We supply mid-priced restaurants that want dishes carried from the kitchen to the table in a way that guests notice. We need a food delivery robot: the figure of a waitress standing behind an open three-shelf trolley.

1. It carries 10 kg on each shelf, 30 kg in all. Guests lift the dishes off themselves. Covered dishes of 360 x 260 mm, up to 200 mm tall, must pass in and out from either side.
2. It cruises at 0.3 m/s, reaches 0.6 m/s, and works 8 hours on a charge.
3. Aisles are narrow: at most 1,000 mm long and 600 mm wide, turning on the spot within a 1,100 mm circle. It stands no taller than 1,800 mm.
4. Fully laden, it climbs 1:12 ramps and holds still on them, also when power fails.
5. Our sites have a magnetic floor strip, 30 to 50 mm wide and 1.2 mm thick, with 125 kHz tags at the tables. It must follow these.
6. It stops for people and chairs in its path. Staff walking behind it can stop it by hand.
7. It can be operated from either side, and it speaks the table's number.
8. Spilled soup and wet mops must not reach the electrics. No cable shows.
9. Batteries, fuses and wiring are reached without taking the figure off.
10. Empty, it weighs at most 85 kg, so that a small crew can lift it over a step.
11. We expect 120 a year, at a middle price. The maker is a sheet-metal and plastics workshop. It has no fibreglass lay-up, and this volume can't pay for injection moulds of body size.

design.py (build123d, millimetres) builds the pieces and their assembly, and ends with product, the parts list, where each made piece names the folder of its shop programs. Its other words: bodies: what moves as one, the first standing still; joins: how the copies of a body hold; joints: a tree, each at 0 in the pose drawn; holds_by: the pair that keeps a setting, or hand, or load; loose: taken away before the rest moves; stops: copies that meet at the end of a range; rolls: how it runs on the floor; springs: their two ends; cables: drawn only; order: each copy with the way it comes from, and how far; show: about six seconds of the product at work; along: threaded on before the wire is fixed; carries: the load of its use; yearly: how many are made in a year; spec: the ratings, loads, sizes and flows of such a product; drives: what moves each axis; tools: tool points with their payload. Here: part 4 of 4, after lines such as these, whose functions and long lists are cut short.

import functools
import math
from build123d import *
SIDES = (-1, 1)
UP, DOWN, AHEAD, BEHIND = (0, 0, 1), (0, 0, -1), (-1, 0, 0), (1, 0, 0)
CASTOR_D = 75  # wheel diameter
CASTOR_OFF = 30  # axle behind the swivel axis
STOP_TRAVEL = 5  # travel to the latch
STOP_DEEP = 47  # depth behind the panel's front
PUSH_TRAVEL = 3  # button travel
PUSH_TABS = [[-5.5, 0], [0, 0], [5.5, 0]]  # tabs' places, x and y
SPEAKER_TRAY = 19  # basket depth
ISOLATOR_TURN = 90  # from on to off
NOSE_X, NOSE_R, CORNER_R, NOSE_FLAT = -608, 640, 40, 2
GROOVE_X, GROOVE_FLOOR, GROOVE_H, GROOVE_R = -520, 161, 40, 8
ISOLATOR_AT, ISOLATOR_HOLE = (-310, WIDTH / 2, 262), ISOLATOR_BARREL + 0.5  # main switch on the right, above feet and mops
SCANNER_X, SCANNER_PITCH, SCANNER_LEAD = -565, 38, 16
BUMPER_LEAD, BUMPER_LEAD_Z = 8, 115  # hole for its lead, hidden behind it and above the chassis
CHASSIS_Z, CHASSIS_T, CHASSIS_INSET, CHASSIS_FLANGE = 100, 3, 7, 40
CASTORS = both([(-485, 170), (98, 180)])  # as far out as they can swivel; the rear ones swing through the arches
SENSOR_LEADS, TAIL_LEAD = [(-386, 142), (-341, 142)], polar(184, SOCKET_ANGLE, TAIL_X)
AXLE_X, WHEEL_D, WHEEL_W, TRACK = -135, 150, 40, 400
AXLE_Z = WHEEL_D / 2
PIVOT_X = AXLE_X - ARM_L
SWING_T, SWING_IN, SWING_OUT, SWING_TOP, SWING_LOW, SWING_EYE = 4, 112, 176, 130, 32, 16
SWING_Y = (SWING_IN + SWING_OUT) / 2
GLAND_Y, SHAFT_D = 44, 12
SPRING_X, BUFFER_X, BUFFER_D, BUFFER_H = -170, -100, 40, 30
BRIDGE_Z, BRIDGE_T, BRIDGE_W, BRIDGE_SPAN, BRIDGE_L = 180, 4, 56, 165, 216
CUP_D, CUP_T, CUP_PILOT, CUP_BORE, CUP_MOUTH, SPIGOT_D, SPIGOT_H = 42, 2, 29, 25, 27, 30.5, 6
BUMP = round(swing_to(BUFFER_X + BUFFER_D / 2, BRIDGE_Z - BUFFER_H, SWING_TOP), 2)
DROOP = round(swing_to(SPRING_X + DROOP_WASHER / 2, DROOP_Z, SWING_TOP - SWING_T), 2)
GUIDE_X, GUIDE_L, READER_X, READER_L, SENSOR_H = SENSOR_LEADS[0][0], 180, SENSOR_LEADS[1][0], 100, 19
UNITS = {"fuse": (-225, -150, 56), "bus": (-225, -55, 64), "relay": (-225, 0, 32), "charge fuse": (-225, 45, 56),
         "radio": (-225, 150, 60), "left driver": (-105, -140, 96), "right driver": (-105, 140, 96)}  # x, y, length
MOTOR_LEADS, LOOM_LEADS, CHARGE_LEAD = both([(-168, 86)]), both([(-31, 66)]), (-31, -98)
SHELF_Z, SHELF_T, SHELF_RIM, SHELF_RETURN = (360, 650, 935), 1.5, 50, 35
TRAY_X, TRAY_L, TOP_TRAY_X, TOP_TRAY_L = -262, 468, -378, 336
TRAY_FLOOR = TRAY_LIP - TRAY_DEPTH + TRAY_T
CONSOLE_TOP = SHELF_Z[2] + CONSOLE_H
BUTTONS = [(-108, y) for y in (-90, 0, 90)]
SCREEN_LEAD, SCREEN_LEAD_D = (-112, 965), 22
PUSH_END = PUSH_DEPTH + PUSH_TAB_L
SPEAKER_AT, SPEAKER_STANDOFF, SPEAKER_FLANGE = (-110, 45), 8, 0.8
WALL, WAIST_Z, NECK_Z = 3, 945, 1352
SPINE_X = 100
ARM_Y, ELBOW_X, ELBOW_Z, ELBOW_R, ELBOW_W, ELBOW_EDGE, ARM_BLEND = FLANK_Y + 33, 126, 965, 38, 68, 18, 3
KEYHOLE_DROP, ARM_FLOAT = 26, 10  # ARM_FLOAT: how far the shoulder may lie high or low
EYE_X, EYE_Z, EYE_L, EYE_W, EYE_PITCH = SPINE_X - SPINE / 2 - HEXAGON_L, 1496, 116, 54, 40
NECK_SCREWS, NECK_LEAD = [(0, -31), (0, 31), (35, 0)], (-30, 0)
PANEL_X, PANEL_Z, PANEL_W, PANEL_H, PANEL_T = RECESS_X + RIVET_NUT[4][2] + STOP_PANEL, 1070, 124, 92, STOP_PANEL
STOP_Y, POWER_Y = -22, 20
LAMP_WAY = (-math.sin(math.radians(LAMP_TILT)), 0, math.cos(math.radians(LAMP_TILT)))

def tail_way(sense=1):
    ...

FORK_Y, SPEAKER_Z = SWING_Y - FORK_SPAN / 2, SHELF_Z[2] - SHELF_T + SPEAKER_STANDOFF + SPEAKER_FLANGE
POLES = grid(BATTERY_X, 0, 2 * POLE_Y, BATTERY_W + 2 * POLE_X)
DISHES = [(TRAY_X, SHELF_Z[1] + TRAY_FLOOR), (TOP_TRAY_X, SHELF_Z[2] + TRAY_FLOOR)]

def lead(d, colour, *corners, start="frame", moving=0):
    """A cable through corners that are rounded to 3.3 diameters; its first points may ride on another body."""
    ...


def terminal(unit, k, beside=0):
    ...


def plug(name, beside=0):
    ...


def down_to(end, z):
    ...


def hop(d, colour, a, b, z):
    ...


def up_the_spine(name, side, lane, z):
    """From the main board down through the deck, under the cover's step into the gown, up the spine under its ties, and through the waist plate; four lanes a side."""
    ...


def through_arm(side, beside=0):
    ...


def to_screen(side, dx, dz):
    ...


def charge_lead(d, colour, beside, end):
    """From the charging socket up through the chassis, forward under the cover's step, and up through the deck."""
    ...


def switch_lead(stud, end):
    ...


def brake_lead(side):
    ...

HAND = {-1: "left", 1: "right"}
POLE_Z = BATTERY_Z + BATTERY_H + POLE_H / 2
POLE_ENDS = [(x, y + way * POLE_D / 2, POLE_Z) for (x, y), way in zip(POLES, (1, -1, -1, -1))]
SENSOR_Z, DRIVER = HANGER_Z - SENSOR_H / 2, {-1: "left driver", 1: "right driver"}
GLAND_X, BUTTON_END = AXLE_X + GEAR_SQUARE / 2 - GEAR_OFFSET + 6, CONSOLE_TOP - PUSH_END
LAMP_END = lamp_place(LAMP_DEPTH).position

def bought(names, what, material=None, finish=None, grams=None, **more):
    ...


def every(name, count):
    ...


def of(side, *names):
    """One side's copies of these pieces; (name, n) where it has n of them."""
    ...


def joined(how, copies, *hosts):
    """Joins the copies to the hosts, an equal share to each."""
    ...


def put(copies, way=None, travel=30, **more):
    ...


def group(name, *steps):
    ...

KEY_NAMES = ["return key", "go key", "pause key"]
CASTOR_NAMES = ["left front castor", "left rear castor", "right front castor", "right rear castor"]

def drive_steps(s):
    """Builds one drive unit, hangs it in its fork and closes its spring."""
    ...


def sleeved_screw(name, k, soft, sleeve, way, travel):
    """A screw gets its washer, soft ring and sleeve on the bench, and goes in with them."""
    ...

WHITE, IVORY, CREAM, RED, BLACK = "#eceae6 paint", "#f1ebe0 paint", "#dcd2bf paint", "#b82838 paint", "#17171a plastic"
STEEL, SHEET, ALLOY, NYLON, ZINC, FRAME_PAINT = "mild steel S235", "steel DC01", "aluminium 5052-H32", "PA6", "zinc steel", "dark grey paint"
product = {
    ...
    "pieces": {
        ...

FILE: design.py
        **bought("Gown washer, Arm washer", "penny washer M5 x 20", ZINC, ZINC, 3.4), **bought("Neck washer", "penny washer M5 x 25", ZINC, ZINC, 5.5),
        **bought("Sleeve", "aluminium round spacer M5 x 5, plain, outside 10", "aluminium", "aluminium", 0.8),
        **bought("Hem cushion, Waist cushion, Neck cushion", "self-adhesive rubber washer 25 x 10 x 4, 40 Shore A", "rubber EPDM", "black rubber", 1.9),
        **bought("Arm felt", "self-adhesive felt washer 20 x 10 x 2.5", "felt", "white felt", 0.2),
        **bought("Lid washer", "bonded sealing washer M4 x 9 x 1", ZINC, ZINC, 0.3), **bought("Droop washer", "penny washer M6 x 40", ZINC, ZINC, 19),
        **bought("Coupling key", "parallel key DIN6885 A 4 x 4 x 16, steel C45", "steel C45", "steel", 2),
        **bought("Wheel key", "parallel key DIN6885 A 5 x 5 x 16, steel C45", "steel C45", "steel", 3),
        **bought("Pin circlip", "shaft circlip DIN 471 12 x 1, groove 11.5 x 1.1", "spring steel", "blackened steel", 0.5, flexible=True),
        **bought("Axle circlip", "shaft circlip DIN 471 17 x 1, groove 16.2 x 1.1", "spring steel", "blackened steel", 0.8, flexible=True),
        **bought("Bore circlip", "bore circlip DIN 472 35 x 1.5, groove 37 x 1.6", "spring steel", "blackened steel", 3.3, flexible=True),
        **bought("Ledge plug", "hole plug 16 mm, flat head 20, panel 0.8 to 3.2", "PA66", BLACK, 1),
        **bought("Nose plug", "hole plug 8 mm, domed head 11, panel 0.8 to 2.5", "PA66", BLACK, 0.3),
        **bought("Elbow plug", "hole plug 8 mm, domed head 11, panel 0.8 to 3.2", "PA66", "#b9b0a2 plastic", 0.3),
        **bought("Snap bushing", "nylon snap bushing for a 20 mm hole, bore 17, panel to 3.2", "PA66", BLACK, 1.2),
        **bought("Tube plug", "ribbed insert for square tube 30 x 30, wall 2.5 to 4", "LDPE", BLACK, 5), **bought("Cable tie", "cable tie 200 x 4.8", "PA66", BLACK, 1, flexible=True),
    },
    "bodies": {
        "frame": ["Chassis plate-1"],
        **{HAND[s] + " swing arm": [f"{HAND[s].capitalize()} swing arm-1", *of(
            s, "Motor cheek", ("Pivot bush", 2), "Motor", "Motor brake", "Gearhead", ("Gearhead screw with thread lock", 4), "Bearing housing", ("Housing screw with thread lock", 4),
            ("Bearing outer ring", 2), "Bore circlip", "Spring cup")] for s in SIDES},
        **{HAND[s] + " wheel": of(s, "Wheel axle", "Gearhead shaft", ("Coupling key", 2), ("Coupling hub", 2), "Coupling spider", ("Set screw with thread lock", 2), ("Bearing inner ring", 2),
                                  "Bearing spacer", "Axle circlip", "Wheel key", "Wheel centre", "Wheel tyre", "Axle cap", "Wheel screw with thread lock") for s in SIDES},
        **{name: [f"Castor fork-{k + 1}"] for k, name in enumerate(CASTOR_NAMES)},
        **{name + " wheel": [f"Castor wheel-{k + 1}"] for k, name in enumerate(CASTOR_NAMES)},
        "top cover": ["Dish cover-2"],
        "stop button": ["Emergency stop button-1"], "power button": ["Power button-1"], "main switch": ["Main switch-1"],
        **{name: [f"Console button-{k + 1}"] for k, name in enumerate(KEY_NAMES)},
    },
    "joins": [
        # MIG fillet welds, stitched on the sheet; the cross tubes' ends are welded to the flanges along both sides and the bottom; the castors' nuts are projection welded
        *joined("weld", every("Castor nut", 16), "Chassis plate-1"),
        *joined("weld", ["Cross tube-1", "Cross tube-2", "Tail tube-1", *every("Pivot fork", 2)], "Chassis plate-1"), ["Tail tube-1", "Cross tube-2", "weld"],
        ["Spine foot-1", "Spine-1", "weld"], *joined("weld", every("Motor cheek", 2), "Left swing arm-1", "Right swing arm-1"),
        *[[post, shelf, "weld"] for post in every("Front post", 2) + every("Rear post", 2) for shelf in ("Bottom shelf-1", "Middle shelf-1", "Top shelf-1")],
        *joined("weld", every("Nose band", 3), "Bottom shelf-1", "Middle shelf-1", "Top shelf-1"),
        *[[band, post, "weld"] for band in every("Nose band", 3) for post in every("Front post", 2)],
        # Standoffs and nuts are self-clinching: the sheet flows into a groove, which is left out
        *joined("press", every("Trolley standoff", 6), "Top frame-1"),
        *joined("press", every("Board standoff", 6), "Electrics deck-1"), *joined("press", every("Speaker standoff", 4), "Top shelf-1"),
        *joined("press", every("Chassis nut", 14), "Chassis plate-1"), *joined("press", every("Deck nut", 14), "Electrics deck-1"), *joined("press", every("Lid standoff", 8), "Top frame-1"),
        *joined("press", every("Pole boot", 4), *every("Battery", 2) * 2), ["Tube plug-1", "Spine-1", "press"],
        *joined("press", every("Pivot bush", 4), "Motor cheek-1", "Left swing arm-1", "Motor cheek-2", "Right swing arm-1"),
        *joined("press", every("Bearing inner ring", 4), *every("Wheel axle", 2)),
        # Rivet nuts are set with a pull tool, which spreads their slotted shanks behind the wall
        *joined("crimp", every("Hatch rivet nut", 8) + every("Hem rivet nut", 6), "Gown-1"), *joined("crimp", every("Waist rivet nut", 4), "Torso-1"),
        *joined("crimp", every("Panel rivet nut", 4) + every("Arm rivet nut", 2), "Torso-1"),
        *joined("crimp", every("Neck rivet nut", 3), "Head-1"), *joined("crimp", every("Hand rivet nut", 4), "Left arm-1", "Right arm-1"),
        *joined("snap", every("Ledge plug", 6), "Bottom shelf-1"), *joined("snap", every("Nose plug", 8), "Bottom shelf-1", "Middle shelf-1"),
        *joined("snap", every("Elbow plug", 2), "Left arm-1", "Right arm-1"),
        *joined("snap", every("Snap bushing", 10), *["Chassis plate-1"] * 3, *["Electrics deck-1"] * 5, *["Waist plate-1"] * 2),
        # Visor, nut plates, screens and bumper stick on acrylic foam tape, which a thread cuts for service; its 0.6 of thickness is left out
        ["Visor-1", "Head-1", "glue"], *joined("glue", every("Nut plate", 2), "Console-1"), *joined("glue", every("Touch screen", 2), *every("Pod", 2)),
        ["Battery pad-1", "Battery strap-1", "glue"], ["Lid seal-1", "Service lid-1", "glue"], *joined("glue", every("Battery strip", 4), "Battery pan-1", "Battery strap-1"),
        ["Contact bumper-1", "Base cover-1", "glue"], *joined("glue", every("Trolley gasket", 2), "Base cover-1"), *joined("glue", every("Hem cushion", 6), *every("Hem spacer", 6)),
        *joined("glue", every("Waist cushion", 4), "Waist plate-1"), *joined("glue", every("Neck cushion", 3), *every("Neck washer", 3)), *joined("glue", every("Arm felt", 2), *every("Arm washer", 2)),
        *joined("tie", every("Cable tie", 3), "Spine-1"),
        ["Sash-1", "Torso-1", "rests"],  # it hangs on the shoulder, and its ends are pinned together at the hip; drawn close to the torso and without that knot
        *joined("rests", ["Tray-1", "Tray-2", "Top tray-1"], "Bottom shelf-1", "Middle shelf-1", "Top shelf-1"),
        *joined("rests", every("Dinner plate", 2), "Tray-2", "Top tray-1"), ["Dish cover-1", "Tray-2", "rests"],
    ],
    "joints": [
        # The wheels rise 13 and drop 14.5; the foot of a 1:12 ramp asks for 12. The floor holds each arm up against its spring
        *[{"name": HAND[s] + " suspension", "type": "hinge", "on": "frame", "moves": HAND[s] + " swing arm", "at": [PIVOT_X, s * SWING_Y, AXLE_Z], "axis": [0, -1, 0],
           "range": [DROOP, BUMP], "holds_by": "load"} for s in SIDES],
        *[{"name": HAND[s] + " wheel", "type": "hinge", "on": HAND[s] + " swing arm", "moves": HAND[s] + " wheel", "at": [AXLE_X, s * TRACK / 2, AXLE_Z], "axis": [0, -1, 0]} for s in SIDES],
        *[{"name": name + " swivel", "type": "hinge", "on": "frame", "moves": name, "at": [x, y, CHASSIS_Z], "axis": [0, 0, 1]} for name, (x, y) in zip(CASTOR_NAMES, CASTORS)],
        *[{"name": name + " wheel", "type": "hinge", "on": name, "moves": name + " wheel", "at": [x + CASTOR_OFF, y, CASTOR_D / 2], "axis": [0, -1, 0]}
          for name, (x, y) in zip(CASTOR_NAMES, CASTORS)],
        {"name": "serve", "type": "slide", "on": "frame", "moves": "top cover", "at": [TOP_TRAY_X, 0, DISHES[1][1]], "axis": [0, 0, 1], "range": [0, 200], "loose": True},
        *[{"name": name, "type": "slide", "on": "frame", "moves": name, "at": [x, y, CONSOLE_TOP], "axis": [0, 0, -1], "range": [0, PUSH_TRAVEL]} for name, (x, y) in zip(KEY_NAMES, BUTTONS)],
        *[{"name": name, "type": "slide", "on": "frame", "moves": name, "at": [PANEL_X, y, PANEL_Z], "axis": [-1, 0, 0], "range": [0, travel]}
          for name, y, travel in (("stop button", STOP_Y, STOP_TRAVEL), ("power button", POWER_Y, PUSH_TRAVEL))],
        {"name": "main switch", "type": "hinge", "on": "frame", "moves": "main switch", "at": list(ISOLATOR_AT), "axis": [0, 1, 0], "range": [0, ISOLATOR_TURN]},
    ],
    "stops": [stop for s in SIDES for stop in (
        {"joint": HAND[s] + " suspension", "at": BUMP, "between": [f"{HAND[s].capitalize()} swing arm-1", *of(s, "Buffer")]},
        {"joint": HAND[s] + " suspension", "at": DROOP, "between": [f"{HAND[s].capitalize()} swing arm-1", *of(s, "Droop washer")]})],
    "springs": [{"copy": of(s, "Wheel spring")[0], "from": ["frame", [SPRING_X, s * SWING_Y, BRIDGE_Z]], "to": [HAND[s] + " swing arm", [SPRING_X, s * SWING_Y, SWING_TOP + CUP_T]]} for s in SIDES],
    "drives": [{"joint": HAND[s] + " wheel", "by": of(s, "Gearhead", "Gearhead shaft"), "rated": 7, "peak": 12, "speed": 456, "brake": True} for s in SIDES],
    "rolls": {"along": [-1, 0, 0], "wheels": [*[[HAND[s] + " wheel", *of(s, "Wheel tyre")] for s in SIDES], *[[name + " wheel", f"Castor wheel-{k + 1}"] for k, name in enumerate(CASTOR_NAMES)]]},
    "tools": [{"on": on, "at": [x, 0, z + TRAY_FLOOR], "payload_kg": 10} for on, x, z in zip(("Tray-1", "Tray-2", "Top tray-1"), (TRAY_X, TRAY_X, TOP_TRAY_X), SHELF_Z)],
    "carries": [{"on": [on], "newtons": 100} for on in ("Tray-1", "Tray-2", "Top tray-1")],
    # Supply rails
    #   24 V battery: two 12 V 20 Ah in series, 20 A fuse, main switch, terminal block; 2.5 mm2
    #   24 V charging: socket, 7.5 A fuse, 20 A fuse, on the battery's side of the main switch; 5 A, 1 mm2. The charger's plug grounds the third pole, whose lead is 0.22 mm2 for its JST PH plug, and the main board then keeps the drives off
    #   24 V drives: terminal block, drive relay, both motor drivers; 5.5 A rated and 9.5 A peak each, 2.5 mm2. The main board charges their capacitors before it closes the relay
    #   24 V logic: terminal block, main board, through its 2 A fuse and the power button; 1.1 A for the drivers' logic, brakes, guide bar, screens, eyes, collar lamp and relay coil
    #   5 V 2 A and 3.3 V 0.3 A: made on the main board; scanner, tag reader, radio and amplifier; controller and CAN
    # Loads and inputs; the brakes' leads and cables of 4 and over are sheathed, with several cores
    #   motors with Hall sensors and encoders: their drivers, one hybrid cable each; drivers, guide bar and screens: CAN of the main board
    #   scanner, tag reader and radio: its three serial ports; brakes, 0.29 A each, eyes and collar lamp: its outputs; speaker: its amplifier; return and go keys: the left screen's key inputs
    #   stop button: its first contact opens the drive relay's coil; its second, in series with the pause key's break contact, opens the drivers' torque-off inputs and the brakes' coils
    #   contact bumper: two relays on the main board watch its strip; pressed or cut off, it opens both of the stop button's circuits
    #   The main board reads both channels and the drives' rail; it starts again only on the go key, and not if the rail stayed up with the relay off
    # Plugs, lugs and the 150 of slack behind switch panel, pods and eye board are left out
    "cables": [
        lead(3.6, "red", *POLE_ENDS[:2]),
        lead(3.6, "red", POLE_ENDS[2], (POLES[2][0], UNITS["fuse"][1], POLE_Z), *down_to(terminal("fuse", 0), POLE_Z)),
        lead(3.6, "black", POLE_ENDS[3], (POLES[3][0], terminal("bus", 4)[1], POLE_Z), *down_to(terminal("bus", 4), POLE_Z)),
        switch_lead(1, terminal("fuse", 1, -1.8)), switch_lead(0, terminal("bus", 0)),
        hop(3.6, "red", terminal("bus", 1), terminal("relay", 0), 246),
        *[hop(3.6, "red", terminal("relay", 1, 2 * s), terminal(DRIVER[s], 1), 286) for s in SIDES],

        *[hop(3.6, "black", terminal("bus", k), terminal(DRIVER[s], 2), 292) for s, k in zip(SIDES, (6, 7))],
        hop(2.4, "red", terminal("bus", 2), plug("supply", -2), 252), hop(2.4, "black", terminal("bus", 5), plug("supply", 2), 256),
        hop(2, "red", terminal("relay", 2), plug("coil", -4), 242), hop(2, "blue", terminal("relay", 3), plug("coil"), 246),
        hop(2, "orange", terminal(DRIVER[-1], 1, 3), plug("coil", 4), 268),
        charge_lead(2.6, "red", 3, terminal("charge fuse", 1)), hop(2.6, "red", terminal("charge fuse", 0), terminal("fuse", 1, 1.8), 262),
        charge_lead(2.6, "black", 0, terminal("bus", 7, 3)), charge_lead(1.4, "yellow", -3, plug("charger")),
        *[lead(8, "black", (GLAND_X, s * GLAND_Y, AXLE_Z), (-72, s * GLAND_Y, AXLE_Z), (-72, s * GLAND_Y, 150), (x, y, 150), (x, y, 262), *down_to(terminal(DRIVER[s], 0), 262),
               start=HAND[s] + " swing arm", moving=3) for s, (x, y) in zip(SIDES, MOTOR_LEADS)],
        *[brake_lead(s) for s in SIDES],
        *[hop(4, "grey", plug(DRIVER[s]), terminal(DRIVER[s], 3), 248) for s in SIDES], hop(4, "grey", plug("radio"), terminal("radio", 0), 274),
        *[lead(4, "grey", (x, length / 2, SENSOR_Z), (x, y, SENSOR_Z), (x, y, z), (-285, 105, z), *down_to(plug(name), z))
          for (x, y), length, name, z in zip(SENSOR_LEADS, (GUIDE_L, READER_L), ("guide", "reader"), (250, 244))],
        lead(4, "grey", (SCANNER_X, 0, GROOVE_FLOOR), (SCANNER_X, 0, 135), (-530, 115, 135), (-470, 115, 135), (-470, 115, 256), (-285, 105, 256), *down_to(plug("scanner"), 256)),
        lead(4, "grey", (NOSE_X, 0, BUMPER_LEAD_Z), (-575, 0, BUMPER_LEAD_Z), (-530, 123, BUMPER_LEAD_Z), (-470, 123, BUMPER_LEAD_Z), (-470, 123, 262), (-285, 113, 262),
             *down_to(plug("bumper"), 262)),
        lead(5, "grey", *up_the_spine("console", -1, 2, 250), *through_arm(-1), (SCREEN_LEAD[0] + 5, -ARM_Y, ELBOW_Z), to_screen(-1, 5, 0)[1]),
        lead(4.5, "yellow", *up_the_spine("stop", -1, 0, 256), (SPINE_X - 5, STOP_Y, PANEL_Z), (PANEL_X - STOP_DEEP, STOP_Y, PANEL_Z)),
        lead(4, "green", *up_the_spine("lamp", -1, 3, 262), (SPINE_X + 5, -48, 1100), (55, -12, 1200), LAMP_END - Vector(LAMP_WAY) * 28, LAMP_END),
        lead(4, "blue", *up_the_spine("power", 1, 1, 250), (SPINE_X + 5, POWER_Y, PANEL_Z), (PANEL_X - PUSH_END, POWER_Y, PANEL_Z)),
        lead(4, "grey", *up_the_spine("eyes", 1, 0, 244), (SPINE_X + NECK_LEAD[0], 0, 1150), (SPINE_X + NECK_LEAD[0], 0, NECK_Z + 40),
             (SPINE_X + NECK_LEAD[0] + 4, 16, EYE_Z - 40), (SPINE_X + NECK_LEAD[0] + 4, 16, EYE_Z), (EYE_X, 0, EYE_Z)),
        lead(4, "black", *up_the_spine("speaker", 1, 3, 256), *through_arm(1, 2.5), (-122, ARM_Y + 2.5, ELBOW_Z), (-140, 130, SPEAKER_Z + 12),
             (-140, 85, SPEAKER_Z + 14), (SPEAKER_AT[0] - 3, SPEAKER_AT[1] + 28, SPEAKER_Z + SPEAKER_TRAY + 1)),
        lead(4, "yellow", *up_the_spine("pause", 1, 2, 262), *through_arm(1, -2.5), (BUTTONS[2][0], ARM_Y - 2.5, ELBOW_Z), *down_to((*BUTTONS[2], BUTTON_END), 950)),
        lead(4, "grey", *to_screen(-1, -5, 0)[::-1], (-146, -185, ELBOW_Z), (-146, 185, ELBOW_Z), *to_screen(1, -5, 0)),
        *[lead(1.6, colour, (x + tab, y, BUTTON_END), (x + tab, y, z), (x + tab, -170, z), *to_screen(-1, dx + tab / 6, -6))
          for (x, y), z, dx in zip(BUTTONS, (956, 950), (-2, 2)) for colour, (tab, _) in zip(("blue", "white"), PUSH_TABS[::2])],
    ],
    "order": [
        put("Chassis plate-1"), put(every("Cross tube", 2), DOWN, 50), put("Tail tube-1", DOWN, 50), put(every("Pivot fork", 2), DOWN, 50), put(every("Castor nut", 16), UP),
        put(every("Chassis nut", 10), DOWN), put(every("Chassis nut", 14)[10:], UP), put(every("Snap bushing", 3), UP, 15),
        *drive_steps(-1), *drive_steps(1),
        *[put([f"Castor {part}-{k + 1}" for part in ("plate", "fork", "wheel")], DOWN, 60) for k in range(4)],
        *[put(every("Castor screw with thread lock", 16)[s > 0::2], path=[[0, 0, -14], [0, s * 12, 0], [0, 0, -90]]) for s in SIDES],
        put(every("Short pillar", 4) + every("Long pillar", 6), UP), put(every("Pillar screw", 10), DOWN),
        group("floor sensors", put("Sensor hanger-1"), put(["Guide bar-1", "Tag reader-1"], DOWN), put(every("Sensor screw", 4), UP)),
        put("@floor sensors", DOWN, 60), put(every("Hanger screw", 4), DOWN),
        group("electrics", put("Electrics deck-1"), put(every("Board standoff", 6) + every("Deck nut", 14), DOWN), put(every("Snap bushing", 8)[3:], UP, 15),
              put([*every("Motor driver", 2), "Fuse holder-1", "Charge fuse holder-1", "Terminal block-1", "Drive relay-1", "Radio-1"], UP),
              put(every("Unit screw with nylon patch", 14), UP, 40), put("Main board-1", UP), put(every("Board screw", 6), UP)),
        put("@electrics", UP, 120), put(every("Deck screw", 4), UP),
        group("top frame", put("Top frame-1"), put(every("Trolley standoff", 6) + every("Lid standoff", 8), DOWN)), put("@top frame", UP), put(every("Frame screw", 6), UP),
        put(every("Hem spacer", 6), UP), put(every("Hem cushion", 6), UP),
        group("cover", put("Base cover-1"), put("Laser scanner-1", AHEAD, 90), put(every("Scanner screw with nylon patch", 2), DOWN), put("Contact bumper-1", AHEAD, 60)), put("@cover", UP, 300),
        put(every("Trolley gasket", 2), UP), put("Charge socket-1", tail_way()), put("Charge socket nut-1", tail_way(-1), 20),
        put(["Main switch body-1", "Main switch-1"], (0, 1, 0), 60), put("Main switch nut-1", path=[[0, -110, 0], [0, 0, 110]]),
        group("pan", put("Battery pan-1"), put(every("Battery strip", 2), UP)), put("@pan", UP, 220), put("Battery-1", UP, 220), put("Battery-2", UP, 220), put(every("Pole boot", 4), UP, 60),
        group("strap", put("Battery strap-1"), put(["Battery pad-1", *every("Battery strip", 4)[2:]], DOWN, 180)), put("@strap", UP, 220), put(every("Strap screw", 2), UP, 220),
        group("lid", put("Service lid-1"), put("Lid seal-1", DOWN)), put("@lid", UP), put(every("Lid washer", 8), UP), put(every("Lid screw", 8), UP),
        group("spine", put("Spine-1"), put("Spine foot-1", DOWN), put("Tube plug-1", UP, 20), put(every("Cable tie", 3), in_place="tied")),
        put("@spine", UP, 220), put(every("Foot screw", 4), path=[[0, 0, 50], [260, 0, 0]]), put(every("Foot nut", 4), DOWN, 100),
        group("trolley", put("Bottom shelf-1"), put(["Front post-1", "Rear post-1"], (0, -1, 0)), put(["Front post-2", "Rear post-2"], (0, 1, 0)), put("Middle shelf-1", UP, 350),
              put("Top shelf-1", UP, 60), put(every("Nose band", 3), AHEAD, 110), put(every("Nose plug", 8), UP, 15), put(every("Speaker standoff", 4), DOWN),
              put([f"Speaker {part}-1" for part in ("frame", "magnet", "cone", "terminals")], UP), put(every("Speaker screw", 4), UP, 40)),
        put("@trolley", UP, 40), put(every("Trolley screw", 6), UP, 70), put(every("Ledge plug", 6), UP, 15),
        group("head", put("Head-1"), put(every("Neck rivet nut", 3), DOWN)),
        # The figure is screwed together on the bench, through the open waist and hem, and then lowered over the spine
        group("torso", put("Torso-1"), put(every("Waist rivet nut", 4), DOWN), put(every("Panel rivet nut", 4), BEHIND, 60), *[put(of(s, "Arm rivet nut"), (0, s, 0)) for s in SIDES],
              put("Collar lamp-1", LAMP_WAY), put("Collar lamp nut-1", path=[[-35 * v for v in LAMP_WAY], [30, 0, 0], [0, 0, -380]]),
              put("@head", UP), *[step for k in (1, 2, 3) for step in sleeved_screw("Neck", k, "cushion", 4 + k, DOWN, 440)],
              *[step for k, s in enumerate(SIDES, 1) for step in sleeved_screw("Arm", k, "felt", 7 + k, (0, s, 0), 30)]),
        group("gown", put("Gown-1"), put(every("Hatch rivet nut", 8), AHEAD), put(every("Hem rivet nut", 6), DOWN)),
        group("waist", put("Waist plate-1"), put(every("Snap bushing", 10)[8:], UP, 15), put(every("Waist cushion", 4), UP), put(every("Sleeve", 4), UP)),
        group("figure", put("@gown"), put("@torso", UP), put("@waist", DOWN, 850), put(every("Waist screw with nylon patch", 4), DOWN, 860)),
        put("@figure", UP, 1450), put(every("Gown washer", 6), DOWN, 90), put(every("Gown screw", 6), DOWN, 120), put(every("Hatch", 2), AHEAD), put(every("Hatch screw with nylon patch", 8), AHEAD),
        put(every("Eye standoff", 2), AHEAD, 110), put("Eye board-1", AHEAD, 70), put(every("Eye screw", 2), AHEAD, 70), put("Visor-1", AHEAD, 140),
        *[step for s in SIDES for step in (
            group(HAND[s] + " arm", put(f"{HAND[s].capitalize()} arm-1"), put(of(s, ("Hand rivet nut", 2)), DOWN), put(of(s, "Elbow plug"), (0, s, 0))),
            put(f"@{HAND[s]} arm", path=[[0, 0, KEYHOLE_DROP], [0, s * 90, 0]]))],
        group("switches", put("Switch panel-1"), put(["Emergency stop body-1", "Emergency stop button-1"], BEHIND), put(["Power button body-1", "Power button-1"], BEHIND, 50),
              put(["Emergency stop nut-1", "Power button nut-1"], AHEAD, 50), put("Emergency stop contacts-1", AHEAD)),
        put("@switches", BEHIND, 90), put(every("Panel screw", 4), BEHIND, 60),
        put(every("Hand screw", 4), DOWN, 120),
        group("console", put("Console-1"), put(every("Nut plate", 2), DOWN, 80), *[put([f"Console button body-{k}", f"Console button-{k}"], UP, 45) for k in (1, 2, 3)],
              put(every("Console button nut", 3), DOWN, 80)),
        put("@console", path=[[0, 0, 45], [-250, 0, 0]]),
        *[step for s in SIDES for step in (
            group(HAND[s] + " pod", put(of(s, "Pod")), put(of(s, "Touch screen", "Screen glass"), (0, -s, 0))), put(f"@{HAND[s]} pod", (0, s, 0)),
            put(of(s, ("Pod screw", 5), ("Rim screw", 3)), (0, s, 0)))],
        put(["Tray-1", "Tray-2"], path=[[0, 0, 50], [-650, 0, 0]]), put("Top tray-1", UP, 60),
        put(every("Dinner plate", 2), path=[[0, 0, 55], [0, -400, 0]]), put(["Dish cover-1", "Cover handle-1"], path=[[0, 0, 55], [0, -400, 0]]), put("Dish cover-2", UP, 140),
        put("Sash-1", in_place="tied"),
    ],
    "show": [{"light": True, "seconds": 0.3}, {"move": {"go key": PUSH_TRAVEL}, "seconds": 0.2}, {"move": {"go key": 0}, "seconds": 0.2},
             {"move": {"roll": 700}, "seconds": 2.4}, {"move": {"serve": 160}, "seconds": 1}, {"move": {"serve": 0}, "seconds": 0.8},
             {"move": {"roll": 1100}, "seconds": 1.4}],
    "spec": {"grams": 70000, "size": [924, 534, 1600], "volts": 24, "watts": 42, "run_hours": 8},
}
